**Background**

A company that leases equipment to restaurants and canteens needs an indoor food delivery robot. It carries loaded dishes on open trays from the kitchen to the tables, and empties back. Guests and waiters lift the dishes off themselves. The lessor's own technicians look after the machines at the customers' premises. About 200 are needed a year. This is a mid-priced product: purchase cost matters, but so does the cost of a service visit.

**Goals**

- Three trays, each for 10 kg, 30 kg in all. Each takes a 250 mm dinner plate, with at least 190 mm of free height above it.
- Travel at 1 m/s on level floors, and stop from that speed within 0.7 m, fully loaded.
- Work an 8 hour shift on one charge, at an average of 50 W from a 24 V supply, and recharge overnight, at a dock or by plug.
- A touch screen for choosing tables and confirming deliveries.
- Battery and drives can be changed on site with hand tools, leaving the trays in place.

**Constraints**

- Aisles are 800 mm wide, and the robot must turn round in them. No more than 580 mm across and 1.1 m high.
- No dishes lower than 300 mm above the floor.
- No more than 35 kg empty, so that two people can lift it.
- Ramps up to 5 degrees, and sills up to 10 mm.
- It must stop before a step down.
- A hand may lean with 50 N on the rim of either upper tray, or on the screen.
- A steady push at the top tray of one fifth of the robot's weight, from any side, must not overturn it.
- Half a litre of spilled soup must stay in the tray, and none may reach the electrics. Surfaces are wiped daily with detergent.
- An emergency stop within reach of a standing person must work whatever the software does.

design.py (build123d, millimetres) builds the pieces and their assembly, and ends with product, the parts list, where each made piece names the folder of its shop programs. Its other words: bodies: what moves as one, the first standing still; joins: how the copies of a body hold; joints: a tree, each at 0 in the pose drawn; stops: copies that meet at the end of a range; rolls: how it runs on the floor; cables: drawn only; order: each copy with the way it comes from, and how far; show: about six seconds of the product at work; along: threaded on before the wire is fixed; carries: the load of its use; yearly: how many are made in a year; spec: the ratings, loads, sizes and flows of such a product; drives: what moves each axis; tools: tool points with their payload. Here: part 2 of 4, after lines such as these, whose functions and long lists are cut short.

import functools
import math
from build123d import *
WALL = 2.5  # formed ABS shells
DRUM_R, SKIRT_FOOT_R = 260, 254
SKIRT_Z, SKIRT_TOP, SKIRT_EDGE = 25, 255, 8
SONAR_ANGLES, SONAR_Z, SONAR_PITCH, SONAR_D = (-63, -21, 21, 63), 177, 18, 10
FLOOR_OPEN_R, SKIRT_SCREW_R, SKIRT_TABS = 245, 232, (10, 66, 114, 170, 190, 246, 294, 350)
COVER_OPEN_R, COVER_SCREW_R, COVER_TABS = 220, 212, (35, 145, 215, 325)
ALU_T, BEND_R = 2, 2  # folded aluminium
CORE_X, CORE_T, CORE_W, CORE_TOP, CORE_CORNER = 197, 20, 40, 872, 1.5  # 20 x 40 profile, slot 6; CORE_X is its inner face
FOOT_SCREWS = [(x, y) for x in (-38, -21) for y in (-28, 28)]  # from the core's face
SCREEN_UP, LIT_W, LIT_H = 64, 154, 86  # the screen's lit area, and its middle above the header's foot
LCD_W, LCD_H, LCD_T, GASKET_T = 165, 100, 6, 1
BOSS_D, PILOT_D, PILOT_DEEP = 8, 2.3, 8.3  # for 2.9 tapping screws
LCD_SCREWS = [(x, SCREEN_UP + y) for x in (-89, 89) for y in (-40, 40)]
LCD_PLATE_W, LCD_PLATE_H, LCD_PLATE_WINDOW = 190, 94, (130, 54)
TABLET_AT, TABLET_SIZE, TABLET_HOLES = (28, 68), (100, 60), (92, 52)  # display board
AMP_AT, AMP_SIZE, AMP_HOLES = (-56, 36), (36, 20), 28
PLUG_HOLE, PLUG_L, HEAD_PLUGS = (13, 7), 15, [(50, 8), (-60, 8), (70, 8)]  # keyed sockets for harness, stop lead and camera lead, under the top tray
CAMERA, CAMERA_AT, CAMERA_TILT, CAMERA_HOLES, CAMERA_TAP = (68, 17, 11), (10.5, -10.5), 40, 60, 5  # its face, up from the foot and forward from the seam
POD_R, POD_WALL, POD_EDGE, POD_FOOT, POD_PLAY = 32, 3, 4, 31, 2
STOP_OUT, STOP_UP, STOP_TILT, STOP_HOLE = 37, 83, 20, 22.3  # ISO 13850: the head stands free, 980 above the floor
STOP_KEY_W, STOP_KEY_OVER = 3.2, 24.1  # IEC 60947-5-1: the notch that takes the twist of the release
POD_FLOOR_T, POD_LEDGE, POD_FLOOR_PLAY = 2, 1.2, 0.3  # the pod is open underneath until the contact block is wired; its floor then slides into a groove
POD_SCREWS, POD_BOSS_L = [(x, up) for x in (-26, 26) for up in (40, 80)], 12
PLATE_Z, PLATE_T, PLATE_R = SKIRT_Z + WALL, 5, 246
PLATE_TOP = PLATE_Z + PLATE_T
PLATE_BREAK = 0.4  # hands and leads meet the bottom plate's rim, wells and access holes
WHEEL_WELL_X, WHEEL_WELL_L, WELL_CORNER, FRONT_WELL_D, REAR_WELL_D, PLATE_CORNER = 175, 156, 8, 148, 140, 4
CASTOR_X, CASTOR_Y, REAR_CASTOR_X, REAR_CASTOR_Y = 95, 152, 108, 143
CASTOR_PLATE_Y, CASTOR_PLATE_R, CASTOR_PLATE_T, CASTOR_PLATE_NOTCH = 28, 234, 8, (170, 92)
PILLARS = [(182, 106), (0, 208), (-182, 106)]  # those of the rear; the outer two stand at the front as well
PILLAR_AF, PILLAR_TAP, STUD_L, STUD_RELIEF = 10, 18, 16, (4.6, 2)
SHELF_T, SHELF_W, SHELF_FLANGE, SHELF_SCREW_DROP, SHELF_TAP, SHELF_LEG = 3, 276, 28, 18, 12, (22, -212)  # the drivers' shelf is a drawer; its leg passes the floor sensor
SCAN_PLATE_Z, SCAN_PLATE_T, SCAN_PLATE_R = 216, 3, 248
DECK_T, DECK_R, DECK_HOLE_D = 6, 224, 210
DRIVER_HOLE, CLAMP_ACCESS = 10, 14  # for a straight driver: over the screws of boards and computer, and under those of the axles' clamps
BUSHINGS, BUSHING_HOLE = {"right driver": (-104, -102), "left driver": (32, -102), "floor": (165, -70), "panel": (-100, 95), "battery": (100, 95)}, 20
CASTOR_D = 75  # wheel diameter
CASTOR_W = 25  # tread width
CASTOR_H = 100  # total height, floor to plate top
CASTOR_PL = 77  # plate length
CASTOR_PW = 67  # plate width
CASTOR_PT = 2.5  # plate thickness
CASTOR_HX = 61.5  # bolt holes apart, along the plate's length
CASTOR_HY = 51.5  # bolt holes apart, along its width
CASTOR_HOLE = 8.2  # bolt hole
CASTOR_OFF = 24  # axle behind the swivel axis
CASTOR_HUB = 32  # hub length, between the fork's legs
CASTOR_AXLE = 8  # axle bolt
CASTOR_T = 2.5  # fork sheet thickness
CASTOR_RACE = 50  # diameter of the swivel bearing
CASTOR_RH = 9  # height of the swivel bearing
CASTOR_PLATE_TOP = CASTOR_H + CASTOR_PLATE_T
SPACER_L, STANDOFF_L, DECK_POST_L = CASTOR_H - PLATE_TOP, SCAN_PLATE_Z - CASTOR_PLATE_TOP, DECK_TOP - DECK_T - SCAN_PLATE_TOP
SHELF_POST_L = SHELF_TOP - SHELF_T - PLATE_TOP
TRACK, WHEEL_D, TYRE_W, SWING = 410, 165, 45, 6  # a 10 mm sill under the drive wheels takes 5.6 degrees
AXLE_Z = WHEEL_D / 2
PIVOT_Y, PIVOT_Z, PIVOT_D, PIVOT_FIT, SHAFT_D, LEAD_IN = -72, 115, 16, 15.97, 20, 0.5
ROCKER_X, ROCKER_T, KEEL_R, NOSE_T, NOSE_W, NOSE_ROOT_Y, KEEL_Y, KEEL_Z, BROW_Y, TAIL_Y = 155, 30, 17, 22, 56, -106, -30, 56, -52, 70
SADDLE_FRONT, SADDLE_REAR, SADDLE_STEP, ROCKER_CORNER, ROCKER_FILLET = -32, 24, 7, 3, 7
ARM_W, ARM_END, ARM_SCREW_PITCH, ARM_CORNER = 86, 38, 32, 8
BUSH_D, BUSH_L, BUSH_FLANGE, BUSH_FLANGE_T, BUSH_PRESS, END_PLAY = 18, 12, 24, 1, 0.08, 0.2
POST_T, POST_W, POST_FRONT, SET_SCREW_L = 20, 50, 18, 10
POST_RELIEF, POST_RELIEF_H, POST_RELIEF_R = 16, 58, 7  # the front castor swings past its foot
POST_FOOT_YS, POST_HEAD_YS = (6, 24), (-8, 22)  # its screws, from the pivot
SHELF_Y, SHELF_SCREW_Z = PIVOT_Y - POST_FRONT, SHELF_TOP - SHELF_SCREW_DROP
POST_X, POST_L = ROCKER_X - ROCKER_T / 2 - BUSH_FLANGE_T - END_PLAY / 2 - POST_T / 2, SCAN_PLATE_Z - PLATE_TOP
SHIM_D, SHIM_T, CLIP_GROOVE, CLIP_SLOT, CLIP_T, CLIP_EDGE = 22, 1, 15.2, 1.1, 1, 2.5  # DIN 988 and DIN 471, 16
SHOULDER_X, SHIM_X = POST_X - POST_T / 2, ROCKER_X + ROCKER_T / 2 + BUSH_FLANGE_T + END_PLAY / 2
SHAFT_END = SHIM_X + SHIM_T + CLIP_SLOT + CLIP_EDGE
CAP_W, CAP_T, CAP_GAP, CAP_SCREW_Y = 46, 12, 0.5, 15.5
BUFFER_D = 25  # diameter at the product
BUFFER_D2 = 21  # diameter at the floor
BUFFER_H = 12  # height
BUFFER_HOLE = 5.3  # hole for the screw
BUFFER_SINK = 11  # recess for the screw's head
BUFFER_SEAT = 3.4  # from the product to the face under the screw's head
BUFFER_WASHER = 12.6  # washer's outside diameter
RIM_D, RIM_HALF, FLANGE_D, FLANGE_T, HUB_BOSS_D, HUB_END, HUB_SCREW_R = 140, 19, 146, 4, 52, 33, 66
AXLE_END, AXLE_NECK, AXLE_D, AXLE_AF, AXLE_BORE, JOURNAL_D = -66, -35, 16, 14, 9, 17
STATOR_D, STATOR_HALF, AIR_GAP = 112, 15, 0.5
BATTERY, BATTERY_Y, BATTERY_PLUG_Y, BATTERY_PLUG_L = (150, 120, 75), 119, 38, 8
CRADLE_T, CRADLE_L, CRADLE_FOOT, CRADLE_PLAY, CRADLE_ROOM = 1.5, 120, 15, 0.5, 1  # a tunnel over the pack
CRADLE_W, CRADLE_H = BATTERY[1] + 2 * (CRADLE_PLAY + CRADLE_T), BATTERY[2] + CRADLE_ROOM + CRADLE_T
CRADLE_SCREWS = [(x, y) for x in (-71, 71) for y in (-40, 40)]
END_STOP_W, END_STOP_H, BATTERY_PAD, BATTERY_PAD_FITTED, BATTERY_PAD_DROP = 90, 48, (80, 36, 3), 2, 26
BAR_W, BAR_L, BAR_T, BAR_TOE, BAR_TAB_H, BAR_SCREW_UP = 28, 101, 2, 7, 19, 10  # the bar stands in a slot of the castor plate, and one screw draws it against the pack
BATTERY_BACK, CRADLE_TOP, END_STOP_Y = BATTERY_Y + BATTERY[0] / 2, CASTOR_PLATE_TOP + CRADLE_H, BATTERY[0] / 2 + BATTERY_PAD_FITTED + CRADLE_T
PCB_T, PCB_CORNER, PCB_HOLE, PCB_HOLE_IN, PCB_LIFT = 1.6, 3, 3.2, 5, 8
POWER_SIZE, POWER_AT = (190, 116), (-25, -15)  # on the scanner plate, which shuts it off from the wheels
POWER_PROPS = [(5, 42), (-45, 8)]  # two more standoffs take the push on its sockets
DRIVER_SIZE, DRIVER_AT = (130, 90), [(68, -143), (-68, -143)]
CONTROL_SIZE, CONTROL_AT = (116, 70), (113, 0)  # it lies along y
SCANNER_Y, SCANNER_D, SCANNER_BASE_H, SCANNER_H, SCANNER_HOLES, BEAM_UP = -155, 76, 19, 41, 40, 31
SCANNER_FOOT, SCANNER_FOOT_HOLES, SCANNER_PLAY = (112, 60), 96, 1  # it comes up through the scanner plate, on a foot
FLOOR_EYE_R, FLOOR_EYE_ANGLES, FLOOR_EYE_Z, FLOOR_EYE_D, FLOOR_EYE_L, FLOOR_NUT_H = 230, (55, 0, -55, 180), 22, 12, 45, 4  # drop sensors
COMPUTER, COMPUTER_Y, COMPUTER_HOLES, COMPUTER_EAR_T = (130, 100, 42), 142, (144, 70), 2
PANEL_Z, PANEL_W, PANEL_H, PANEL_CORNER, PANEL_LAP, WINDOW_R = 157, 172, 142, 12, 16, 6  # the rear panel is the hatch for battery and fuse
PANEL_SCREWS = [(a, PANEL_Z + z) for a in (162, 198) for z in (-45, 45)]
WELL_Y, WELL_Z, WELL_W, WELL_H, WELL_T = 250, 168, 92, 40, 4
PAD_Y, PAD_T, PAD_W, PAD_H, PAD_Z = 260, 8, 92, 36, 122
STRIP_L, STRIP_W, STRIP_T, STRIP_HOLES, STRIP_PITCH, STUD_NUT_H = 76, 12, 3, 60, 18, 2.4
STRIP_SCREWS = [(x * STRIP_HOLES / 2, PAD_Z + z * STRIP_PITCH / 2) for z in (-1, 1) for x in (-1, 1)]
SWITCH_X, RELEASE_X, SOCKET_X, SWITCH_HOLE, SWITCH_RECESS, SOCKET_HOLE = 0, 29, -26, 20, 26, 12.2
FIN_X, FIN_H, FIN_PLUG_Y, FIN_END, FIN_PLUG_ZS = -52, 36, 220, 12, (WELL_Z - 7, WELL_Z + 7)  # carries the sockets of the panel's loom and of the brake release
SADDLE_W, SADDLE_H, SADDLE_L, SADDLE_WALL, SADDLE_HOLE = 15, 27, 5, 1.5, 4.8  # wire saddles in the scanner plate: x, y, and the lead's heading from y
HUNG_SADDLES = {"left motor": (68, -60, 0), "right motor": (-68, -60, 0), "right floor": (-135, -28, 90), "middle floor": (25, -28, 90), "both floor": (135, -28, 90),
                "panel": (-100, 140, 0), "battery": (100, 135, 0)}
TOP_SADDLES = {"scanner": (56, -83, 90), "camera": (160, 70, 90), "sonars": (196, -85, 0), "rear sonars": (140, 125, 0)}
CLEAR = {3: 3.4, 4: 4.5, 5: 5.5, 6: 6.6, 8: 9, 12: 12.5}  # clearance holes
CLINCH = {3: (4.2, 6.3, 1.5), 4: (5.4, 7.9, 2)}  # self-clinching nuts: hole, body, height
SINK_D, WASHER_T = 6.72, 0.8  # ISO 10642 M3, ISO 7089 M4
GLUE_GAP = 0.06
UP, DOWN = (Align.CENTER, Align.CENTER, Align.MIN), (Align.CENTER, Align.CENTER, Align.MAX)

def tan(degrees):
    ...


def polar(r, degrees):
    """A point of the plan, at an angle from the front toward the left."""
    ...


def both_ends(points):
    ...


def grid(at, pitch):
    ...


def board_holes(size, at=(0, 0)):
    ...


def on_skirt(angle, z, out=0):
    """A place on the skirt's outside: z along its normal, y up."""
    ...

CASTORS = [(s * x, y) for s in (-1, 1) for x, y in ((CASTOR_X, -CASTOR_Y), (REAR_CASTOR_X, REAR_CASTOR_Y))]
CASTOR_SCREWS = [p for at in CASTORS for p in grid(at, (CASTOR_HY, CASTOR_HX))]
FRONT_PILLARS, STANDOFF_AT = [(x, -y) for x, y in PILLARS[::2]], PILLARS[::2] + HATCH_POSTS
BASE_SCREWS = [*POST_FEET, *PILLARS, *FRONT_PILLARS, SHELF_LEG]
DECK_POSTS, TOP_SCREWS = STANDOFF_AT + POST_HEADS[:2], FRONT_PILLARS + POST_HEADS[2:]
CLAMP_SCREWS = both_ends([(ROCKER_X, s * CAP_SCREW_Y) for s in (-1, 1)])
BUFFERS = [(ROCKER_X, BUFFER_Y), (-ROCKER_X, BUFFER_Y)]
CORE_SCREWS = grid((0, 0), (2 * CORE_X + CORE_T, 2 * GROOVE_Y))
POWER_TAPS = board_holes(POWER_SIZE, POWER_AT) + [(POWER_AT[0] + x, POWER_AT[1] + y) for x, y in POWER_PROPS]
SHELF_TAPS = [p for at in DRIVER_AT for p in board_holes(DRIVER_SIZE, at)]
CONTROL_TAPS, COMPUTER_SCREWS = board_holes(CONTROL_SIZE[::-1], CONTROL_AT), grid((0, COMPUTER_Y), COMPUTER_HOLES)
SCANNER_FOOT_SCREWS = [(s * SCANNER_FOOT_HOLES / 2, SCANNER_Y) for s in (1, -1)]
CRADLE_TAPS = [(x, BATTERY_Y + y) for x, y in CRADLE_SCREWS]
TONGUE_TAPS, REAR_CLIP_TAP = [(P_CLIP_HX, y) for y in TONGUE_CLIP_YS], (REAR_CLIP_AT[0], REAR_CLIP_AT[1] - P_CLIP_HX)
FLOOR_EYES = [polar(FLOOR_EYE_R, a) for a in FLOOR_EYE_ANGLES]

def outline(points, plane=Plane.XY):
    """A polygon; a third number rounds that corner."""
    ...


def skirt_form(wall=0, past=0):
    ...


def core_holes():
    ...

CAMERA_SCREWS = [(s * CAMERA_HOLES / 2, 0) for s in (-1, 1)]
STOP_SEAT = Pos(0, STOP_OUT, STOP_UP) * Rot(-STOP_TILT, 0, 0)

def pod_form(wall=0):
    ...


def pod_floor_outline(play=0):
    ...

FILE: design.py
def make_stop_pod():
    """From the foot of the header's back: y to the rear, z up. The header closes its open side, and keeps its floor in."""
    with BuildPart() as pod:
        add(pod_form())
        add(pod_form(POD_WALL), mode=Mode.SUBTRACT)
        extrude(Pos(0, 0, POD_FOOT + POD_LEDGE) * pod_floor_outline(POD_FLOOR_PLAY), POD_FLOOR_T + POD_FLOOR_PLAY, mode=Mode.SUBTRACT)
        with Locations(STOP_SEAT):
            Cylinder(STOP_HOLE / 2, 4 * POD_WALL, mode=Mode.SUBTRACT)
            Box(STOP_KEY_W, STOP_KEY_OVER - STOP_HOLE / 2, 4 * POD_WALL, align=(Align.CENTER, Align.MIN, Align.CENTER), mode=Mode.SUBTRACT)
        with Locations(*[Location((x, 0, up), (-90, 0, 0)) for x, up in POD_SCREWS]):
            Cylinder(BOSS_D / 2, POD_BOSS_L, align=UP)
            Cylinder(PILOT_D / 2, PILOT_DEEP, align=UP, mode=Mode.SUBTRACT)
    return pod.part


def make_screen_gasket():
    """The display presses this foam to two thirds."""
    with BuildPart() as gasket:
        with BuildSketch():
            RectangleRounded(LCD_W, LCD_H, 1)
            RectangleRounded(LIT_W + 2, LIT_H + 2, 1, mode=Mode.SUBTRACT)
        extrude(amount=1.5 * GASKET_T)
    return gasket.part


def make_screen_bracket():
    with BuildPart() as bracket:
        with BuildSketch():
            RectangleRounded(LCD_PLATE_W, LCD_PLATE_H, 4)
            RectangleRounded(*LCD_PLATE_WINDOW, 8, mode=Mode.SUBTRACT)
            with Locations(*[(x, y - SCREEN_UP) for x, y in LCD_SCREWS]):
                Circle(CLEAR[3] / 2, mode=Mode.SUBTRACT)
        extrude(amount=ALU_T)
    return bracket.part


# ================================================================ Chassis

def make_bottom_plate():
    with BuildPart() as plate:
        with BuildSketch() as sketch:
            Circle(PLATE_R)
            with GridLocations(2 * WHEEL_WELL_X + WHEEL_WELL_L, 0, 2, 1):
                RectangleRounded(WHEEL_WELL_L, WHEEL_WELL_L, WELL_CORNER, mode=Mode.SUBTRACT)
            for places, d in ((CASTORS[::2], FRONT_WELL_D), (CASTORS[1::2], REAR_WELL_D)):
                with Locations(*places):
                    Circle(d / 2, mode=Mode.SUBTRACT)
            fillet([v for v in sketch.vertices() if math.hypot(v.X, v.Y) > PLATE_R - 0.01], PLATE_CORNER)
        extrude(amount=PLATE_T)
        with Locations(*CLAMP_SCREWS):
            Hole(CLAMP_ACCESS / 2)
        chamfer(plate.faces().filter_by(Plane.XY).edges(), PLATE_BREAK)
        with Locations(*BASE_SCREWS):
            Hole(CLEAR[6] / 2)
        with Locations(*FLOOR_EYES):
            Hole(CLEAR[FLOOR_EYE_D] / 2)
        with Locations(*BUFFERS):
            Hole(5 / 2)  # M5
        with Locations(*[polar(SKIRT_SCREW_R, a) for a in SKIRT_TABS], *TONGUE_TAPS):
            Hole(4 / 2)  # M4
    return plate.part


def make_castor_plate():
    """It carries the rear castors and the battery."""
    (x, y), r = CASTOR_PLATE_NOTCH, CASTOR_PLATE_R
    half = [(x, CASTOR_PLATE_Y, WELL_CORNER), (x, y, WELL_CORNER), (r, y), (r, r)]
    with BuildPart() as plate:
        with BuildSketch() as sketch:
            add(outline([*half, *[(-p[0], *p[1:]) for p in half[::-1]]]))
            Circle(r, mode=Mode.INTERSECT)
            fillet([v for v in sketch.vertices() if abs(v.Y - y) < 0.01 and math.hypot(v.X, v.Y) > r - 0.01], PLATE_CORNER)
            with Locations((0, BATTERY_BACK + BAR_T - CASTOR_PLATE_T / 2)):  # for the battery bar's toe
                SlotCenterToCenter(BAR_W, CASTOR_PLATE_T, mode=Mode.SUBTRACT)
        extrude(amount=CASTOR_PLATE_T)
        with Locations(*STANDOFF_AT):
            Hole(CLEAR[6] / 2)
        with Locations((*PILLARS[1], CASTOR_PLATE_T)):
            CounterSinkHole(CLEAR[6] / 2, SINK_D, None, 90)  # for M6
        with Locations(*[p for p in CASTOR_SCREWS if p[1] > 0]):
            Hole(8 / 2)  # M8
        with Locations(*BUFFERS):
            Hole(5 / 2)  # M5
        with Locations(*CRADLE_TAPS, REAR_CLIP_TAP):
            Hole(4 / 2)  # M4
    return plate.part


def shelf_plan(reach):
    """Round at the front, and out to reach at the rear."""
    with BuildSketch() as plan:
        Circle(CASTOR_PLATE_R)
        with Locations((0, reach)):
            Rectangle(SHELF_W, CASTOR_PLATE_R, align=(Align.CENTER, Align.MAX), mode=Mode.INTERSECT)
        with Locations(SHELF_LEG):
            Circle(CLEAR[6] / 2, mode=Mode.SUBTRACT)
    return plan.sketch


def make_driver_shelf():
    """Its flange is screwed to the front of the pivot posts."""
    t, y = SHELF_T, SHELF_Y
    section = [(-CASTOR_PLATE_R, 0), (y - t, 0, t), (y - t, t - SHELF_FLANGE), (y, t - SHELF_FLANGE), (y, t, 2 * t), (-CASTOR_PLATE_R, t)]
    with BuildPart() as shelf:
        extrude(outline(section, Plane.YZ), SHELF_W, both=True)
        extrude(shelf_plan(0), SHELF_FLANGE, both=True, mode=Mode.INTERSECT)
        with Locations(*[Location((s * POST_X, y, t - SHELF_SCREW_DROP), (90, 0, 0)) for s in (1, -1)]):
            Cylinder(CLEAR[5] / 2, 4 * t, mode=Mode.SUBTRACT)
        with Locations(*SHELF_TAPS):
            Hole(3 / 2)  # M3
    return shelf.part


def make_scanner_foot():
    with BuildPart() as foot:
        with BuildSketch():
            RectangleRounded(*SCANNER_FOOT, WELL_CORNER)
            with GridLocations(SCANNER_HOLES, SCANNER_HOLES, 2, 2):
                Circle(CLEAR[3] / 2, mode=Mode.SUBTRACT)
            with GridLocations(SCANNER_FOOT_HOLES, 0, 2, 1):
                Circle(CLEAR[4] / 2, mode=Mode.SUBTRACT)
        extrude(amount=SCAN_PLATE_T)
    return foot.part


def make_scanner_plate():
    with BuildPart() as plate:
        Cylinder(SCAN_PLATE_R, SCAN_PLATE_T, align=UP)
        with Locations(*DECK_POSTS, *TOP_SCREWS):
            Hole(CLEAR[6] / 2)
        with Locations(*CORE_SCREWS):
            Hole(CLEAR[5] / 2)
        with Locations((0, SCANNER_Y)):
            Hole(SCANNER_D / 2 + SCANNER_PLAY)
        with Locations(*BUSHINGS.values()):
            Hole(BUSHING_HOLE / 2)
        with Locations(*[p[:2] for p in (*HUNG_SADDLES.values(), *TOP_SADDLES.values())]):
            Hole(SADDLE_HOLE / 2)
        with Locations(*COMPUTER_SCREWS, *SCANNER_FOOT_SCREWS):
            Hole(CLINCH[4][0] / 2)
        with Locations(*POWER_TAPS, *CONTROL_TAPS):
            Hole(3 / 2)  # M3
    return plate.part


DECK_FOOT_SCREWS = both_ends([(CORE_X + x, y) for x, y in FOOT_SCREWS])


def make_deck():
    with BuildPart() as deck:
        Cylinder(DECK_R, DECK_T, align=UP)
        Hole(DECK_HOLE_D / 2)
        extrude(core_holes(), DECK_T, mode=Mode.SUBTRACT)
        with Locations(*[p for p in POWER_TAPS + CONTROL_TAPS + COMPUTER_SCREWS if math.hypot(*p) > DECK_HOLE_D / 2]):
            Hole(DRIVER_HOLE / 2)
        with Locations(*DECK_POSTS):
            Hole(CLEAR[6] / 2)
        with Locations(*DECK_FOOT_SCREWS):
            Hole(6 / 2)  # M6
        with Locations(*[polar(COVER_SCREW_R, a) for a in COVER_TABS]):
            Hole(4 / 2)  # M4
    return deck.part


def tap_hole(d, pitch, deep):
    """Half section of a tapped blind hole from z = 0 down: thread, then three pitches of core hole and the drill's point."""
    core = (d - pitch) / 2
    return [(0, 0), (d / 2, 0), (d / 2, -deep), (core, -deep), (core, -deep - 3 * pitch), (0, -deep - 3 * pitch - core * tan(31))]


@functools.cache
def tapped(d, pitch, deep):
    with BuildPart() as hole:
        revolve(outline(tap_hole(d, pitch, deep), Plane.XZ), Axis.Z)
    return hole.part


def pillar(length, stud):
    """Hexagon bar with M6 in its top, and a stud or another M6 hole at its foot."""
    hole = tapped(6, 1, PILLAR_TAP)
    r, (neck, relief) = 3, STUD_RELIEF
    with BuildPart() as bar:
        with BuildSketch():
            RegularPolygon(PILLAR_AF / 2, 6, major_radius=False)
        extrude(amount=length)
        add(Pos(0, 0, length) * hole, mode=Mode.SUBTRACT)
        if stud:
            revolve(outline([(0, 0), (0, -STUD_L), (r - 0.7, -STUD_L), (r, 0.7 - STUD_L), (r, -relief), (neck / 2, -relief), (neck / 2, 0)], Plane.XZ), Axis.Z)
        else:
            add(Rot(180, 0, 0) * hole, mode=Mode.SUBTRACT)
    return bar.part


def make_spacer():
    return pillar(SPACER_L, False)


def make_standoff():
    return pillar(STANDOFF_L, True)


def make_shelf_post():
    return pillar(SHELF_POST_L, True)


def make_deck_post():
    return pillar(DECK_POST_L, True)


def make_battery_cradle():
    """Drawn on its roof, about the pack's middle: two walls with feet, the end stop at the front, and the tab for the bar at the rear."""
    t, w, h, front, back = CRADLE_T, CRADLE_W / 2, CRADLE_H, -END_STOP_Y, BATTERY[0] / 2
    half = [(w, 0, 2 * t), (w, h - t, t), (w + CRADLE_FOOT, h - t), (w + CRADLE_FOOT, h), (w - t, h, 2 * t), (w - t, t, t)]
    with BuildPart() as cradle:
        extrude(outline([*half, *[(-p[0], *p[1:]) for p in half[::-1]]], Plane.XZ), CRADLE_L / 2, both=True)
        extrude(outline([(0, 0), (front, 0, 2 * t), (front, END_STOP_H), (front + t, END_STOP_H), (front + t, t, t), (0, t)], Plane.YZ), END_STOP_W / 2, both=True)
        extrude(outline([(0, 0), (back - t, 0, t), (back - t, t - BAR_TAB_H), (back, t - BAR_TAB_H), (back, t, 2 * t), (0, t)], Plane.YZ), BAR_W / 2, both=True)
        with Locations(*CRADLE_SCREWS):
            Hole(CLEAR[4] / 2)
        with Locations(Location((0, back, -BAR_SCREW_UP), (90, 0, 0))):
            Cylinder(CLINCH[4][0] / 2, 4 * t, mode=Mode.SUBTRACT)
    return cradle.part


def make_battery_bar():
    """From the castor plate's top, y up."""
    with BuildPart() as bar:
        with BuildSketch():
            with Locations((0, BAR_L / 2 - BAR_TOE)):
                RectangleRounded(BAR_W, BAR_L, 3)
            with Locations((0, CRADLE_H + BAR_SCREW_UP)):
                Circle(CLEAR[4] / 2, mode=Mode.SUBTRACT)
        extrude(amount=BAR_T)
    return bar.part


def make_battery_pad():
    """The pack presses this foam to two thirds."""
    with BuildPart() as pad:
        with BuildSketch():
            RectangleRounded(*BATTERY_PAD[:2], 4)
        extrude(amount=BATTERY_PAD[2])
    return pad.part


def make_rear_panel():
    """In the skirt's coordinates: a flange on the skirt, a well for the switches and the socket, a pad for the charging strips and a fin for the looms' sockets."""
    rear = Plane.XZ.offset(-FIN_PLUG_Y)
    with BuildPart() as panel:
        add(skirt_form(-WALL))
        add(skirt_form(0, 5), mode=Mode.SUBTRACT)
        with BuildSketch(rear):
            with Locations((0, PANEL_Z - SKIRT_Z)):
                RectangleRounded(PANEL_W, PANEL_H, PANEL_CORNER)
        extrude(amount=-DRUM_R, mode=Mode.INTERSECT)
        with BuildSketch(Plane.XZ.offset(WELL_T - WELL_Y)):
            with Locations((0, WELL_Z - SKIRT_Z)):
                RectangleRounded(WELL_W + 2 * WALL, WELL_H + 2 * WALL, WINDOW_R + WALL)
        extrude(amount=WELL_Y - WELL_T - PAD_Y - WALL)
        with BuildSketch(Plane.XZ.offset(-WELL_Y)):
            with Locations((0, WELL_Z - SKIRT_Z)):
                RectangleRounded(WELL_W, WELL_H, WINDOW_R)
        extrude(amount=-DRUM_R, mode=Mode.SUBTRACT)
        with BuildSketch(Plane.XZ.offset(-PAD_Y)):
            with Locations((0, PAD_Z - SKIRT_Z)):
                RectangleRounded(PAD_W, PAD_H, WINDOW_R)
        extrude(amount=PAD_T)
        with BuildSketch(Plane.YZ.offset(FIN_X)):
            with Locations((FIN_PLUG_Y - FIN_END, WELL_Z - SKIRT_Z)):
                Rectangle(WELL_Y + WELL_T - FIN_PLUG_Y + FIN_END, FIN_H, align=(Align.MIN, Align.CENTER))
            with Locations(*[(FIN_PLUG_Y, z - SKIRT_Z) for z in FIN_PLUG_ZS]):
                Rectangle(*PLUG_HOLE, mode=Mode.SUBTRACT)
        extrude(amount=WALL)
        for x, d in ((SWITCH_X, SWITCH_HOLE), (RELEASE_X, SWITCH_HOLE), (SOCKET_X, SOCKET_HOLE)):
            with Locations(Location((x, WELL_Y, WELL_Z - SKIRT_Z), (90, 0, 0))):
                Cylinder(d / 2, 4 * WALL, mode=Mode.SUBTRACT)
        with Locations(*[Location((x, WELL_Y - WALL, WELL_Z - SKIRT_Z), (90, 0, 0)) for x in (SWITCH_X, RELEASE_X)]):  # thin enough for the switches' wings
            Cylinder(SWITCH_RECESS / 2, WELL_T, align=UP, mode=Mode.SUBTRACT)
        with Locations(*[Location((x, PAD_Y, z - SKIRT_Z), (90, 0, 0)) for x, z in STRIP_SCREWS]):
            Cylinder(CLEAR[3] / 2, 4 * PAD_T, mode=Mode.SUBTRACT)
        with Locations(*[Pos(0, 0, -SKIRT_Z) * on_skirt(a, z) for a, z in PANEL_SCREWS]):
            Cylinder(CLEAR[4] / 2, 4 * WALL, mode=Mode.SUBTRACT)
    return panel.part


def make_charging_strip():
    with BuildPart() as strip:
        with BuildSketch():
            SlotOverall(STRIP_L, STRIP_W)
        extrude(amount=STRIP_T)
        with Locations(*[(s * STRIP_HOLES / 2, 0, STRIP_T) for s in (-1, 1)]):
            CounterSinkHole(CLEAR[3] / 2, SINK_D / 2, None, 90)
    return strip.part


def bare_board(size, props=()):
    with BuildPart() as board:
        with BuildSketch():
            RectangleRounded(*size, PCB_CORNER)
        extrude(amount=PCB_T)
        with Locations(*board_holes(size), *props):
            Hole(PCB_HOLE / 2)
    return board.part


def make_power_board():
    return bare_board(POWER_SIZE, POWER_PROPS)


def make_driver_board():
    return bare_board(DRIVER_SIZE)


def make_controller_board():
    return bare_board(CONTROL_SIZE)


# ================================================================ Suspension

def turned(profile):
    """The half section through points (diameter, z)."""
    return outline([(p[0] / 2, *p[1:]) for p in profile], Plane.XZ)


SHAFT_JOURNAL = [(PIVOT_FIT - 2 * LEAD_IN, SHAFT_END), (PIVOT_FIT, SHAFT_END - LEAD_IN), (PIVOT_FIT, SHOULDER_X), (SHAFT_D, SHOULDER_X)]


def make_pivot_shaft():
    """It runs from side to side, along z here, so that the posts hold each other square."""
    with BuildPart() as shaft:
        revolve(turned([(0, SHAFT_END), *SHAFT_JOURNAL, (SHAFT_D, 0), (0, 0)]), Axis.Z)
        with Locations((0, 0, SHIM_X + SHIM_T)):
            add(ring(CLIP_GROOVE, SHAFT_D, CLIP_SLOT), mode=Mode.SUBTRACT)
        mirror(about=Plane.XY)
    return shaft.part


POST_BORE_Z = PIVOT_Z - PLATE_TOP


def make_pivot_post():
    hole, front, back, foot = tapped(6, 1, PILLAR_TAP), -POST_FRONT, POST_W - POST_FRONT, POST_RELIEF - POST_FRONT
    side = [(foot, 0), (back, 0), (back, POST_L), (front, POST_L), (front, POST_RELIEF_H), (foot, POST_RELIEF_H, POST_RELIEF_R)]
    with BuildPart() as post:
        extrude(outline(side, Plane.YZ), POST_T / 2, both=True)
        with Locations(Location((0, 0, POST_BORE_Z), (0, 90, 0))):
            Hole(PIVOT_D / 2)  # H7
        chamfer([e for e in post.edges().filter_by(GeomType.CIRCLE) if abs(e.radius - PIVOT_D / 2) < 0.01], LEAD_IN)
        with Locations(Location((0, 0, POST_BORE_Z), (90, 0, 0))):
            Cylinder(6 / 2, POST_W, align=UP, mode=Mode.SUBTRACT)  # M6, for the set screw
        add(Location((0, front, SHELF_SCREW_Z - PLATE_TOP), (90, 0, 0)) * tapped(5, 0.8, SHELF_TAP), mode=Mode.SUBTRACT)
        add([Pos(0, y, POST_L) * hole for y in POST_HEAD_YS] + [Pos(0, y, 0) * Rot(180, 0, 0) * hole for y in POST_FOOT_YS], mode=Mode.SUBTRACT)
    return post.part


AXLE_SEAT, AXLE_SLOT = AXLE_Z - AXLE_AF / 2, AXLE_D + 0.2
SADDLE_TOP, SEAT_CORNER = AXLE_SEAT + AXLE_AF - CAP_GAP, 4.2
NOSE_TOP, NOSE_Y = CASTOR_PLATE_TOP + NOSE_T, -CASTOR_Y - NOSE_W / 2
ARM_SCREW_YS = [-CASTOR_Y + s * ARM_SCREW_PITCH / 2 for s in (-1, 1)]


def on_tail(y, way):
    """A point of the tail's top (1) or underside (-1), which lies flat on its buffer at the end of the swing."""
    buffer = CASTOR_H - BUFFER_H if way > 0 else PLATE_TOP + BUFFER_H
    return y, PIVOT_Z + (buffer - PIVOT_Z) / math.cos(math.radians(SWING)) - way * (y - PIVOT_Y) * tan(SWING)


def rocker_outline(seat=True):
    """Seen from the side, in y and z from the pivot."""
    w, corner, root = AXLE_SLOT / 2, ROCKER_CORNER, ROCKER_FILLET
    heel = PIVOT_Y + (KEEL_Z - on_tail(PIVOT_Y, -1)[1]) / tan(SWING)  # the keel is level under the clamp screws' heads
    points = [(NOSE_Y, CASTOR_PLATE_TOP), (NOSE_ROOT_Y, CASTOR_PLATE_TOP, root), (KEEL_Y, KEEL_Z, KEEL_R), (heel, KEEL_Z), (*on_tail(TAIL_Y, -1), corner), (*on_tail(TAIL_Y, 1), corner),
              (*on_tail(SADDLE_REAR + SADDLE_STEP, 1), root), (SADDLE_REAR, SADDLE_TOP),
              *([(w, SADDLE_TOP), (w, AXLE_SEAT, SEAT_CORNER), (-w, AXLE_SEAT, SEAT_CORNER), (-w, SADDLE_TOP)] if seat else []),
              (SADDLE_FRONT, SADDLE_TOP, root), (BROW_Y, NOSE_TOP, KEEL_R), (NOSE_Y, NOSE_TOP, corner)]
    return outline([(p[0] - PIVOT_Y, p[1] - PIVOT_Z, *p[2:]) for p in points])


def make_rocker():
    """About its pivot. The drive wheel's axle lies in the saddle, and the castor arm is screwed under the nose."""
    with BuildPart() as rocker:
        extrude(Plane.YZ * rocker_outline(), ROCKER_T / 2, both=True)
        with Locations(Rot(0, 90, 0)):
            Hole(BUSH_D / 2)  # H7
        chamfer([e for e in rocker.edges().filter_by(GeomType.CIRCLE) if abs(e.radius - BUSH_D / 2) < 0.01], LEAD_IN)
        with Locations(*[(0, y - PIVOT_Y) for y in (-CAP_SCREW_Y, CAP_SCREW_Y)]):
            Hole(CLEAR[6] / 2)
        with Locations(*[(0, y - PIVOT_Y) for y in ARM_SCREW_YS]):
            Hole(8 / 2)  # M8
    return rocker.part


ARM_REACH = ROCKER_X - CASTOR_X
ARM_TAPS = grid((0, 0), (CASTOR_HY, CASTOR_HX))


def make_castor_arm():
    """About its castor's swivel; x runs out to the rocker."""
    half = [(-ARM_END, ARM_W / 2, ARM_CORNER), (ARM_END, ARM_W / 2, ARM_CORNER), (ARM_REACH + ROCKER_T / 2, NOSE_W / 2, ARM_CORNER)]
    with BuildPart() as arm:
        extrude(outline([*half, *[(x, -y, r) for x, y, r in half[::-1]]]), CASTOR_PLATE_T)
        with Locations(*ARM_TAPS):
            Hole(8 / 2)  # M8
        with Locations(*[(ARM_REACH, y + CASTOR_Y) for y in ARM_SCREW_YS]):
            Hole(CLEAR[8] / 2)
    return arm.part


def make_clamp_cap():
    with BuildPart() as cap:
        Box(ROCKER_T, CAP_W, CAP_T, align=UP)
        with GridLocations(0, 2 * CAP_SCREW_Y, 1, 2):
            Hole(6 / 2)  # M6; the screws come from below
    return cap.part


def ring(bore, d, length):
    with BuildPart() as part:
        Cylinder(d / 2, length, align=UP)
        Hole(bore / 2)
    return part.part


def make_shim():
    return ring(PIVOT_D + 0.1, SHIM_D, SHIM_T)


def make_circlip():
    inner, lug, gap = CLIP_GROOVE / 2, 3.5, 3.3
    with BuildPart() as clip:
        with BuildSketch():
            with Locations((0, 0.45)):
                Circle(inner + 1.75)
            with GridLocations(gap + lug, 0, 2, 1):
                Rectangle(lug, inner + lug, align=(Align.CENTER, Align.MAX))
            Circle(inner + lug, mode=Mode.INTERSECT)
            Circle(inner, mode=Mode.SUBTRACT)
            Rectangle(gap, inner + 2 * lug, align=(Align.CENTER, Align.MAX), mode=Mode.SUBTRACT)
            with Locations(*[(s * (gap + lug) / 2, -inner - 1.1) for s in (-1, 1)]):
                Circle(0.85, mode=Mode.SUBTRACT)  # for the pliers
        extrude(amount=CLIP_T)
    return clip.part


def make_buffer_foot():
    with BuildPart() as foot:
        with Locations((0, 0, -BUFFER_H / 2)):
            Cone(BUFFER_D2 / 2, BUFFER_D / 2, BUFFER_H)
        fillet(foot.edges().group_by(Axis.Z)[0], 0.08 * BUFFER_H + 0.3)
        with Locations((0, 0, -BUFFER_H / 2)):
            Cylinder(BUFFER_HOLE / 2, BUFFER_H, mode=Mode.SUBTRACT)
        with Locations((0, 0, -(BUFFER_H + BUFFER_SEAT) / 2)):
            Cylinder(BUFFER_SINK / 2, BUFFER_H - BUFFER_SEAT, mode=Mode.SUBTRACT)
        with Locations((0, 0, 0.5 - BUFFER_SEAT)):
            Cylinder(BUFFER_WASHER / 2, 1, mode=Mode.SUBTRACT)  # the washer, moulded in
    return foot.part


def make_buffer_washer():
    with BuildPart() as washer:
        with Locations((0, 0, 0.5 - BUFFER_SEAT)):
            Cylinder(BUFFER_WASHER / 2, 1)
            Cylinder(BUFFER_HOLE / 2, 1, mode=Mode.SUBTRACT)
    return washer.part


def make_bush():
    r, out, t = PIVOT_D / 2 + 0.01, (BUSH_D + BUSH_PRESS) / 2, BUSH_FLANGE_T
    with BuildPart() as bush:
        revolve(outline([(r, t), (r, t - BUSH_L), (out - 0.4, t - BUSH_L), (out, t - BUSH_L + 0.8), (out, 0), (BUSH_FLANGE / 2, 0), (BUSH_FLANGE / 2, t)], Plane.XZ), Axis.Z)
    return bush.part


# ================================================================ Hub motor, bought whole: z along the axle, x up

def make_axle():
    tip = HUB_END - FLANGE_T
    with BuildPart() as axle:
        revolve(turned([(AXLE_BORE, AXLE_END), (AXLE_D - 2 * LEAD_IN, AXLE_END), (AXLE_D, AXLE_END + LEAD_IN), (AXLE_D, AXLE_NECK), (JOURNAL_D, AXLE_NECK + LEAD_IN),
                        (JOURNAL_D, tip), (0, tip), (0, -RIM_HALF), (AXLE_BORE, -RIM_HALF)]), Axis.Z)
        Cylinder(STATOR_D / 2, 2 * STATOR_HALF)
        with Locations(*[(s * AXLE_AF, 0, AXLE_NECK) for s in (-1, 1)]):  # flats, whose shoulders stop on the rocker
            Box(AXLE_AF, 2 * AXLE_D, AXLE_NECK - AXLE_END, align=DOWN, mode=Mode.SUBTRACT)
    return axle.part

def make_hub():
    side, bore = RIM_HALF + FLANGE_T, JOURNAL_D + 0.06
    half = [(HUB_BOSS_D, HUB_END, 1), (HUB_BOSS_D, side, FLANGE_T), (FLANGE_D, side, 0.5), (FLANGE_D, RIM_HALF), (RIM_D, RIM_HALF)]
    with BuildPart() as hub:
        revolve(turned([(0, HUB_END), *half, *[(p[0], -p[1], *p[2:]) for p in half[::-1]], (bore, -HUB_END), (bore, HUB_END - FLANGE_T + 0.1), (0, HUB_END - FLANGE_T + 0.1)]), Axis.Z)
        Cylinder(STATOR_D / 2 + AIR_GAP, 2 * (STATOR_HALF + AIR_GAP), mode=Mode.SUBTRACT)
        with Locations((0, 0, -side)):  # the side cover's screws
            with PolarLocations(HUB_SCREW_R, 6):
                Cylinder(3.5, 2, align=DOWN)
    return hub.part


def make_tyre():
    w = TYRE_W / 2
    half = [(RIM_D, RIM_HALF), (FLANGE_D + 1, RIM_HALF), (FLANGE_D + 1, w), (WHEEL_D, w, 5)]
    with BuildPart() as tyre:
        revolve(turned([*half, *[(p[0], -p[1], *p[2:]) for p in half[::-1]]]), Axis.Z)
        for z in (-8, 8):  # tread grooves
            revolve(turned([(WHEEL_D - 3, z - 1), (WHEEL_D + 1, z - 1.5), (WHEEL_D + 1, z + 1.5), (WHEEL_D - 3, z + 1)]), Axis.Z, mode=Mode.SUBTRACT)
        with PolarLocations(FLANGE_D / 2 + 3.5, 30):  # cushion holes
            Cylinder(1.75, TYRE_W, mode=Mode.SUBTRACT)
    return tyre.part


# ================================================================ Bought units

def make_castor_top():
    with BuildPart() as plate:
        with Locations((0, 0, -CASTOR_PT / 2)):
            Box(CASTOR_PL, CASTOR_PW, CASTOR_PT)
        fillet(plate.edges().filter_by(Axis.Z), 2.5 * CASTOR_PT)
        with GridLocations(CASTOR_HX, CASTOR_HY, 2, 2):
            Hole(CASTOR_HOLE / 2)
        with Locations((0, 0, -CASTOR_PT)):  # upper ball race
            Cone(0.36 * CASTOR_RACE, 0.46 * CASTOR_RACE, 0.45 * CASTOR_RH, rotation=(180, 0, 0), align=(Align.CENTER, Align.CENTER, Align.MIN))
        floor = CASTOR_PT + CASTOR_RH + CASTOR_T
        with Locations((0, 0, -floor / 2 - 0.2)):  # king pin, riveted under the fork
            Cylinder(CASTOR_AXLE / 2 + 1, floor + 0.4 - CASTOR_PT)
        with Locations((0, 0, -floor - 0.2)):
            Cone(0.8 * CASTOR_AXLE + 1, 0.6 * CASTOR_AXLE, 0.3 * CASTOR_AXLE, rotation=(180, 0, 0), align=(Align.CENTER, Align.CENTER, Align.MIN))
        Cylinder(0.8 * CASTOR_AXLE, CASTOR_PT, mode=Mode.SUBTRACT)  # the pin's head lies sunk in the plate
    return plate.part


def make_castor_fork():
    top, axle = -CASTOR_PT - CASTOR_RH, CASTOR_D / 2 - CASTOR_H
    with BuildPart() as fork:
        with BuildSketch(Plane.YZ):  # bent sheet: a crown and two legs
            with Locations((0, top - CASTOR_H)):
                RectangleRounded(CASTOR_HUB + 2 * CASTOR_T, 2 * CASTOR_H, 2.5 * CASTOR_T)
                RectangleRounded(CASTOR_HUB, 2 * CASTOR_H - 2 * CASTOR_T, 1.5 * CASTOR_T, mode=Mode.SUBTRACT)
        extrude(amount=2 * CASTOR_D, both=True)
        with BuildSketch(Plane.XZ):  # outline from the side
            with Locations((-CASTOR_OFF, axle)):
                Circle(1.3 * CASTOR_AXLE)
            with Locations((0, top - CASTOR_RH / 2)):
                Rectangle(CASTOR_RACE, CASTOR_RH)
            make_hull()
        extrude(amount=CASTOR_D, both=True, mode=Mode.INTERSECT)
        with Locations((0, 0, top)):  # lower ball race
            Cone(CASTOR_RACE / 2, 0.46 * CASTOR_RACE, 0.5 * CASTOR_RH, align=(Align.CENTER, Align.CENTER, Align.MIN))
        with Locations((0, 0, top)):
            Cylinder(CASTOR_AXLE / 2 + 1.1, 3 * CASTOR_RH, mode=Mode.SUBTRACT)
        with Locations(Location((-CASTOR_OFF, 0, axle), (90, 0, 0))):
            Cylinder(CASTOR_AXLE / 2, CASTOR_HUB + 2 * CASTOR_T + 1.6 * CASTOR_AXLE)
        for side in (-1, 1):  # bolt head and nut
            with BuildSketch(Plane((-CASTOR_OFF, side * (CASTOR_HUB / 2 + CASTOR_T), axle), (1, 0, 0), (0, side, 0))):
                RegularPolygon(0.8 * CASTOR_AXLE, 6, major_radius=False)
            extrude(amount=0.65 * CASTOR_AXLE)
    return fork.part


def make_castor_wheel():
    with BuildPart() as wheel:
        with Locations(Location((-CASTOR_OFF, 0, CASTOR_D / 2 - CASTOR_H), (90, 0, 0))):
            Cylinder(CASTOR_D / 2, CASTOR_W)
        fillet(wheel.edges().filter_by(GeomType.CIRCLE), 0.16 * CASTOR_W)
        for side in (-1, 1):
            with Locations(Location((-CASTOR_OFF, side * CASTOR_W / 2, CASTOR_D / 2 - CASTOR_H), (90, 0, 0))):
                Cylinder(0.38 * CASTOR_D, 0.06 * CASTOR_W, mode=Mode.SUBTRACT)  # the rim lies in from the tread
                Cylinder(0.33 * CASTOR_D, 0.6 * CASTOR_W, mode=Mode.SUBTRACT)
        with Locations(Location((-CASTOR_OFF, 0, CASTOR_D / 2 - CASTOR_H), (90, 0, 0))):
            Cylinder(0.9 * CASTOR_AXLE + 2, CASTOR_HUB - 0.4)
            Cylinder(CASTOR_AXLE / 2 + 0.1, 2 * CASTOR_HUB, mode=Mode.SUBTRACT)
    return wheel.part


def make_battery():
    with BuildPart() as pack:
        Box(*BATTERY, align=UP)
        fillet(pack.edges(), 4)
        with Locations(*[(BATTERY[0] / 2, s * BATTERY_PLUG_Y, BATTERY[2] / 2) for s in (-1, 1)]):  # fuse holder and XT60 socket face the hatch
            Box(2 * BATTERY_PLUG_L, 12, 22)
    return pack.part


def make_depth_camera():
    """It looks along z from its face."""
    with BuildPart() as camera:
        with BuildSketch():
            RectangleRounded(*CAMERA[:2], 2)
        extrude(amount=-CAMERA[2])
        with GridLocations(19, 0, 3, 1):  # two lenses and the projector
            Cylinder(3, 0.5, align=DOWN, mode=Mode.SUBTRACT)
        with Locations(*CAMERA_SCREWS):
            Cylinder(3 / 2, CAMERA_TAP, align=DOWN, mode=Mode.SUBTRACT)
    return camera.part


def make_scanner_base():
    with BuildPart() as base:
        revolve(turned([(0, 0), (SCANNER_D, 0), (SCANNER_D, SCANNER_BASE_H, 2), (20, SCANNER_BASE_H), (20, SCANNER_BASE_H + 8), (0, SCANNER_BASE_H + 8)]), Axis.Z)
        with GridLocations(SCANNER_HOLES, SCANNER_HOLES, 2, 2):
            Cylinder(3 / 2, 6, align=UP, mode=Mode.SUBTRACT)
    return base.part


def make_scanner_head():
    foot = SCANNER_BASE_H + 0.2
    with BuildPart() as head:
        revolve(turned([(20.1, foot), (SCANNER_D - 4, foot), (SCANNER_D - 6, SCANNER_H, 4), (0, SCANNER_H), (0, foot + 8), (20.1, foot + 8)]), Axis.Z)
        with Locations(*[Location((x, -SCANNER_D / 2, BEAM_UP), (90, 0, 0)) for x in (-12, 12)]):  # laser and lens
            Cylinder(5, 20, mode=Mode.SUBTRACT)
    return head.part


def make_computer():
    l, w, h = COMPUTER
    with BuildPart() as case:
        with BuildSketch():
            RectangleRounded(l, w, 6)
        extrude(amount=h)
        with BuildSketch():  # mounting ears
            RectangleRounded(COMPUTER_HOLES[0] + 12, COMPUTER_HOLES[1] + 14, 3)
            with GridLocations(*COMPUTER_HOLES, 2, 2):
                Circle(CLEAR[4] / 2, mode=Mode.SUBTRACT)
        extrude(amount=COMPUTER_EAR_T)
        with Locations((0, 0, h)):  # cooling fins round a sunk fan
            with GridLocations(9, 0, 13, 1):
                Box(5, w, 8, align=DOWN, mode=Mode.SUBTRACT)
            Cylinder(29, 10, align=DOWN, mode=Mode.SUBTRACT)
        with Locations((0, 0, h - 10)):
            Cylinder(11, 8, align=UP)
            with PolarLocations(18, 7):
                Box(18, 1.5, 7, align=UP)
        with Locations((0, 0, h)):  # finger guard
            with GridLocations(0, 7, 1, 9):
                Box(66, 1.5, 1.5, align=DOWN)
        with Locations(*[(x, -w / 2, 16) for x in (-40, -15, 18, 43)]):  # supply and USB sockets
            Box(13, 6, 7, mode=Mode.SUBTRACT)
        with Locations(Location((45, w / 2, 16), (-90, 0, 0))):  # aerial
            Cylinder(4, 16, align=UP)
        with Locations((45, w / 2 + 14, 10)):
            Cylinder(4.5, 68, align=UP)
    return case.part


def make_sonar():
    """From the skirt's inside: two transducers, flush with its outside, on a potted case."""
    with BuildPart() as sonar:
        with BuildSketch(Plane.XY.offset(-0.2)):
            RectangleRounded(20, SONAR_PITCH + 20, 4)
        extrude(amount=-12)
        with Locations((0, 0, -0.2)):
            with GridLocations(0, SONAR_PITCH, 1, 2):
                Cylinder(SONAR_D / 2 - GLUE_GAP, WALL + 0.2, align=UP)
        with Locations((-10, 0, -7), (10, 0, -7)):  # keyed sockets, in and out
            Box(10, 10, 5, mode=Mode.SUBTRACT)
    return sonar.part


def make_dock_receiver():
    """From the skirt's inside: a lens, flush with its outside, on a potted case."""
    with BuildPart() as receiver:
        with BuildSketch(Plane.XY.offset(-0.2)):
            RectangleRounded(20, 20, 4)
        extrude(amount=-12)
        with Locations((0, 0, -0.2)):
            Cylinder(SONAR_D / 2 - GLUE_GAP, WALL + 0.2, align=UP)
    return receiver.part


def make_floor_sensor():
    """A threaded barrel that looks down."""
    with BuildPart() as sensor:
        Cylinder(FLOOR_EYE_D / 2, FLOOR_EYE_L, align=UP)
        Cylinder(FLOOR_EYE_D / 2 - 1.5, 0.5, align=UP, mode=Mode.SUBTRACT)  # lens
    return sensor.part


def make_floor_sensor_nut():
    return hex_nut(FLOOR_EYE_D, 17, FLOOR_NUT_H)


def make_harness_socket():
    """Its flange lies on z = 0; two sprung ears catch behind the wall."""
    w, h = (v - 0.3 for v in PLUG_HOLE)
    with BuildPart() as socket:
        Box(w + 3, h + 2, 1.5, align=UP)
        Box(w, h, PLUG_L, align=DOWN)
        for s in (-1, 1):
            extrude(outline([(s * (w / 2 - 1), -WALL), (s * (w / 2 + 0.7), -WALL), (s * w / 2, -10), (s * (w / 2 - 1), -10)], Plane.XZ), 2, both=True)
        Box(w - 2.5, h - 2, 12, mode=Mode.SUBTRACT)  # mouth
        with Locations((2, h / 2 - 1, 1.5)):  # key
            Box(1.2, 2, 7.5, align=DOWN)
    return socket.part


RING_TERMINAL_HOLE = 3.2  # hole in the ring
RING_TERMINAL_B = 5.7  # ring's outer diameter
RING_TERMINAL_T = 0.75  # ring thickness
RING_TERMINAL_F = 5  # from the stud's axis to the sleeve
RING_TERMINAL_H = 10  # sleeve length
RING_TERMINAL_BARREL = 3.3  # barrel's outer diameter; its bore is BARREL - 2 T
RING_TERMINAL_BARRELL = 4.8  # barrel length
RING_TERMINAL_SLEEVE = 4.3  # sleeve diameter before crimping


def make_ring_terminal_terminal():
    with BuildPart() as terminal:
        with BuildSketch():
            Circle(RING_TERMINAL_B / 2)
            with Locations((RING_TERMINAL_F / 2 - 0.1, 0)):
                Rectangle(RING_TERMINAL_F - 0.2, 0.85 * RING_TERMINAL_BARREL)  # the neck, which runs into the barrel
            Circle(RING_TERMINAL_HOLE / 2, mode=Mode.SUBTRACT)
        extrude(amount=RING_TERMINAL_T)
        with BuildSketch(Plane.YZ.offset(RING_TERMINAL_F - 0.8)):
            with Locations((0, RING_TERMINAL_BARREL / 2)):
                Circle(RING_TERMINAL_BARREL / 2)
                Circle(RING_TERMINAL_BARREL / 2 - RING_TERMINAL_T, mode=Mode.SUBTRACT)
        extrude(amount=RING_TERMINAL_BARRELL)
    return terminal.part


def make_ring_terminal_sleeve():
    with BuildPart() as sleeve:
        with BuildSketch(Plane.YZ.offset(RING_TERMINAL_F)):
            with Locations((0, RING_TERMINAL_BARREL / 2)):
                Circle(RING_TERMINAL_SLEEVE / 2)
                Circle(RING_TERMINAL_BARREL / 2 + 0.03, mode=Mode.SUBTRACT)
        extrude(amount=RING_TERMINAL_H)
        fillet(sleeve.edges().filter_by(GeomType.CIRCLE).group_by(Axis.X)[-1].sort_by(SortBy.RADIUS)[-1], 0.2)
    return sleeve.part


def make_display():
    with BuildPart() as display:
        Box(LCD_W, LCD_H, LCD_T, align=UP)
    return display.part


def module(size, holes, parts):
    """A bought board with its larger parts: (x, y, length, width, height)."""
    with BuildPart() as board:
        with BuildSketch():
            RectangleRounded(*size, 2)
            with Locations(*holes):
                Circle(PCB_HOLE / 2, mode=Mode.SUBTRACT)
        extrude(amount=PCB_T)
        for x, y, *box in parts:
            with Locations((x, y, PCB_T)):
                Box(*box, align=UP)
    return board.part


def make_display_board():
    return module(TABLET_SIZE, grid((0, 0), TABLET_HOLES), [(0, 4, 28, 28, 7), (-28, 8, 12, 16, 1.5), (26, 10, 14, 12, 2), (28, -24, 14, 6, 6), (0, 26, 26, 5, 2), (-32, -22, 12, 6, 6)])


def make_amplifier():
    return module(AMP_SIZE, [(s * AMP_HOLES / 2, 0) for s in (-1, 1)], [(0, 0, 10, 5, 2), (0, 7, 10, 5, 6), (0, -7, 12, 5, 6)])


SPEAKER_FRAME_W = 40  # frame's width, both ways
SPEAKER_FRAME_DEEP = 18  # depth behind the flange
SPEAKER_FRAME_CUT = 37  # cut-out
SPEAKER_FRAME_PITCH = 33  # between the screw holes, both ways
SPEAKER_FRAME_HOLE = 3.2  # screw hole
SPEAKER_FRAME_TRAY = 8  # basket depth
SPEAKER_FRAME_MAG = 30  # magnet diameter
SPEAKER_FRAME_MAG_T = 6  # magnet thickness
SPEAKER_FRAME_MAG_ID = 14  # magnet's hole
SPEAKER_FRAME_PLATE = 2  # thickness of each steel plate at the magnet


def make_speaker_frame_frame():
    a, b = SPEAKER_FRAME_CUT / 2 - 1.5, min(SPEAKER_FRAME_MAG / 2 + 3, SPEAKER_FRAME_CUT / 2 - 2)
    with BuildPart() as frame:
        with BuildSketch(Plane.XZ):  # 0.8 mm sheet, pressed to a bowl
            with BuildLine():
                Polyline((0, -SPEAKER_FRAME_TRAY), (b, -SPEAKER_FRAME_TRAY), (a + 0.9, 0), (a + 0.9, 0.8), (a, 0.8), (b - 0.9, -SPEAKER_FRAME_TRAY + 0.8), (0, -SPEAKER_FRAME_TRAY + 0.8), close=True)
            make_face()
        revolve(axis=Axis.Z)
        with PolarLocations((a + b) / 2, 4):
            with Locations((0, 0, -SPEAKER_FRAME_TRAY * 0.48)):
                Box(12, SPEAKER_FRAME_CUT * 0.42, SPEAKER_FRAME_TRAY * 0.5, mode=Mode.SUBTRACT)  # windows behind the cone
        with BuildSketch():
            with BuildSketch(mode=Mode.PRIVATE) as rounds:
                Circle(SPEAKER_FRAME_W / 2)
                with GridLocations(SPEAKER_FRAME_PITCH, SPEAKER_FRAME_PITCH, 2, 2):
                    Circle(SPEAKER_FRAME_HOLE)
            make_hull(rounds.sketch.edges())
            Circle(a, mode=Mode.SUBTRACT)
            with GridLocations(SPEAKER_FRAME_PITCH, SPEAKER_FRAME_PITCH, 2, 2):
                Circle(SPEAKER_FRAME_HOLE / 2, mode=Mode.SUBTRACT)
        extrude(amount=0.8)
        with Locations((0, 0, -SPEAKER_FRAME_TRAY), (0, 0, -SPEAKER_FRAME_TRAY - SPEAKER_FRAME_PLATE - SPEAKER_FRAME_MAG_T)):
            Cylinder(SPEAKER_FRAME_MAG / 2 - 1, SPEAKER_FRAME_PLATE, align=(Align.CENTER, Align.CENTER, Align.MAX))
        with Locations((0, 0, -SPEAKER_FRAME_TRAY)):
            Cylinder(SPEAKER_FRAME_MAG_ID / 2 - 2, SPEAKER_FRAME_DEEP - SPEAKER_FRAME_TRAY, align=(Align.CENTER, Align.CENTER, Align.MAX))  # the pole
    return frame.part


def make_speaker_frame_magnet():
    with BuildPart() as magnet:
        with Locations((0, 0, -SPEAKER_FRAME_TRAY - SPEAKER_FRAME_PLATE)):
            Cylinder(SPEAKER_FRAME_MAG / 2, SPEAKER_FRAME_MAG_T, align=(Align.CENTER, Align.CENTER, Align.MAX))
            Cylinder(SPEAKER_FRAME_MAG_ID / 2, SPEAKER_FRAME_MAG_T, align=(Align.CENTER, Align.CENTER, Align.MAX), mode=Mode.SUBTRACT)
        chamfer(magnet.edges().filter_by(GeomType.CIRCLE), 0.5)
    return magnet.part


def make_speaker_frame_cone():
    a, c, low, roll = SPEAKER_FRAME_CUT / 2 - 1.5, SPEAKER_FRAME_MAG_ID / 2 - 1.4, -SPEAKER_FRAME_TRAY + 2.5, 0.08 * SPEAKER_FRAME_W
    with BuildPart() as cone:
        with BuildSketch(Plane.XZ):  # edge, half-round roll, cone and dust cap: one curve drawn twice, 0.4 mm apart
            with BuildLine():
                for z in (0.8, 1.2):
                    Line((a + 1.5, z), (a - 0.5, z))
                    ThreePointArc((a - 0.5, z), (a - 0.5 - roll / 2, z + 0.35 * roll), (a - 0.5 - roll, z))
                    Line((a - 0.5 - roll, z), (c, low + z))
                    ThreePointArc((c, low + z), (c / 2, low + z + 0.26 * c), (0, low + z + 0.35 * c))
                Line((a + 1.5, 0.8), (a + 1.5, 1.2))
                Line((0, low + 0.35 * c + 0.8), (0, low + 0.35 * c + 1.2))
            make_face()
        revolve(axis=Axis.Z)
        with BuildSketch(Plane.XY.offset(0.8)):  # the card ring that holds the edge down
            Circle(SPEAKER_FRAME_W / 2 - 0.5)
            Circle(a + 0.5, mode=Mode.SUBTRACT)
            with GridLocations(SPEAKER_FRAME_PITCH, SPEAKER_FRAME_PITCH, 2, 2):
                Circle(SPEAKER_FRAME_HOLE, mode=Mode.SUBTRACT)
        extrude(amount=1.2)
    return cone.part


def make_speaker_frame_terminals():
    inner = SPEAKER_FRAME_MAG / 2 - 0.9
    long = min(SPEAKER_FRAME_CUT / 2 - 0.8, SPEAKER_FRAME_MAG / 2 + 8) - inner  # so that the tags pass the cut-out
    with BuildPart() as terminals:
        with Locations((0, -inner, -SPEAKER_FRAME_TRAY)):
            Box(10, 2.8, 1, align=(Align.CENTER, Align.MAX, Align.MAX))  # fibre board under the bowl's floor
        with Locations((-3, -inner, -SPEAKER_FRAME_TRAY - 1), (3, -inner, -SPEAKER_FRAME_TRAY - 1)):
            Box(2.4, long, 0.5, align=(Align.CENTER, Align.MAX, Align.MAX))
    return terminals.part


EMERGENCY_STOP_D = 22  # threaded body in the hole
EMERGENCY_STOP_COLLAR = 29.5  # collar diameter
EMERGENCY_STOP_COLLAR_H = 11  # collar height
EMERGENCY_STOP_HEAD = 40  # mushroom head diameter
EMERGENCY_STOP_HEAD_H = 19  # head height
EMERGENCY_STOP_RISE = 39  # head's top above the panel, without a key
EMERGENCY_STOP_TRAVEL = 5  # travel to the latch
EMERGENCY_STOP_KEY_D = 0  # lock barrel in the head, 0 for twist release
EMERGENCY_STOP_PANEL = 2  # panel thickness that it is drawn for
EMERGENCY_STOP_MAX_PANEL = 5  # thickest panel
EMERGENCY_STOP_NUT = 29  # fixing ring diameter
EMERGENCY_STOP_NUT_H = 6  # fixing ring height
EMERGENCY_STOP_DEEP = 47  # depth behind the panel's front, without solder tabs
EMERGENCY_STOP_BLOCK_W = 10  # width of one contact block
EMERGENCY_STOP_BLOCK_L = 38  # length of the contact blocks
EMERGENCY_STOP_BLOCKS = 2  # contact blocks side by side
EMERGENCY_STOP_SCREW = 5.5  # head of a terminal screw, turned from behind (0: solder tabs)
EMERGENCY_STOP_TERM_W = 0  # solder tab's width (0: screw terminals)
EMERGENCY_STOP_TERM_T = 0  # solder tab's thickness
EMERGENCY_STOP_TERM_L = 0  # solder tab's length


def make_emergency_stop_body():
    with BuildPart() as body:
        Cylinder(EMERGENCY_STOP_COLLAR / 2, EMERGENCY_STOP_COLLAR_H, align=(Align.CENTER, Align.CENTER, Align.MIN))
        fillet(body.edges().group_by(Axis.Z)[-1], 1.2)
        Cylinder(EMERGENCY_STOP_D / 2, EMERGENCY_STOP_MAX_PANEL + EMERGENCY_STOP_NUT_H + 2, rotation=(180, 0, 0), align=(Align.CENTER, Align.CENTER, Align.MIN))
        Box(STOP_KEY_OVER - STOP_HOLE / 2 - 0.3, STOP_KEY_W - 0.3, EMERGENCY_STOP_PANEL, align=(Align.MIN, Align.CENTER, Align.MAX))  # key
        with Locations((0, 0, EMERGENCY_STOP_COLLAR_H)):
            Cylinder(0.41 * EMERGENCY_STOP_D + 0.15, 2 * EMERGENCY_STOP_TRAVEL + 2, mode=Mode.SUBTRACT)  # the head's stem slides here
    return body.part


def make_emergency_stop_head():
    with BuildPart() as head:
        with Locations((0, 0, EMERGENCY_STOP_RISE - EMERGENCY_STOP_HEAD_H / 2)):
            Cylinder(EMERGENCY_STOP_HEAD / 2, EMERGENCY_STOP_HEAD_H)
        fillet(head.edges().group_by(Axis.Z)[-1], 0.5 * EMERGENCY_STOP_HEAD_H)
        fillet(head.edges().group_by(Axis.Z)[0], 1.5)
        with Locations((0, 0, EMERGENCY_STOP_COLLAR_H - 0.8)):
            Cylinder(0.41 * EMERGENCY_STOP_D, EMERGENCY_STOP_RISE - EMERGENCY_STOP_COLLAR_H - 2, align=(Align.CENTER, Align.CENTER, Align.MIN))
        if EMERGENCY_STOP_KEY_D:
            with Locations((0, 0, EMERGENCY_STOP_RISE - 1)):
                Cylinder(EMERGENCY_STOP_KEY_D / 2, 5, align=(Align.CENTER, Align.CENTER, Align.MIN))
            with Locations((0, 0, EMERGENCY_STOP_RISE + 4)):
                Box(2, 0.55 * EMERGENCY_STOP_KEY_D, 6, mode=Mode.SUBTRACT)  # keyway
        else:
            with BuildSketch(Plane.XY.offset(EMERGENCY_STOP_RISE)):  # arrows that show the way to turn
                for a in (0, 120, 240):
                    SlotArc(CenterArc((0, 0), 0.19 * EMERGENCY_STOP_HEAD, a, 60), 0.035 * EMERGENCY_STOP_HEAD)
                    with Locations(Location((0.19 * EMERGENCY_STOP_HEAD * math.cos(math.radians(a)), 0.19 * EMERGENCY_STOP_HEAD * math.sin(math.radians(a)), 0), (0, 0, a + 30))):
                        RegularPolygon(0.07 * EMERGENCY_STOP_HEAD, 3)
            extrude(amount=-0.7, mode=Mode.SUBTRACT)
    return head.part


def make_emergency_stop_nut():
    with BuildPart() as nut:
        with Locations((0, 0, -EMERGENCY_STOP_PANEL - EMERGENCY_STOP_NUT_H / 2)):
            Cylinder(EMERGENCY_STOP_NUT / 2, EMERGENCY_STOP_NUT_H)
            with PolarLocations(EMERGENCY_STOP_NUT / 2, 12):
                Cylinder(0.05 * EMERGENCY_STOP_NUT, EMERGENCY_STOP_NUT_H, mode=Mode.SUBTRACT)
            Cylinder(EMERGENCY_STOP_D / 2, EMERGENCY_STOP_NUT_H, mode=Mode.SUBTRACT)
    return nut.part
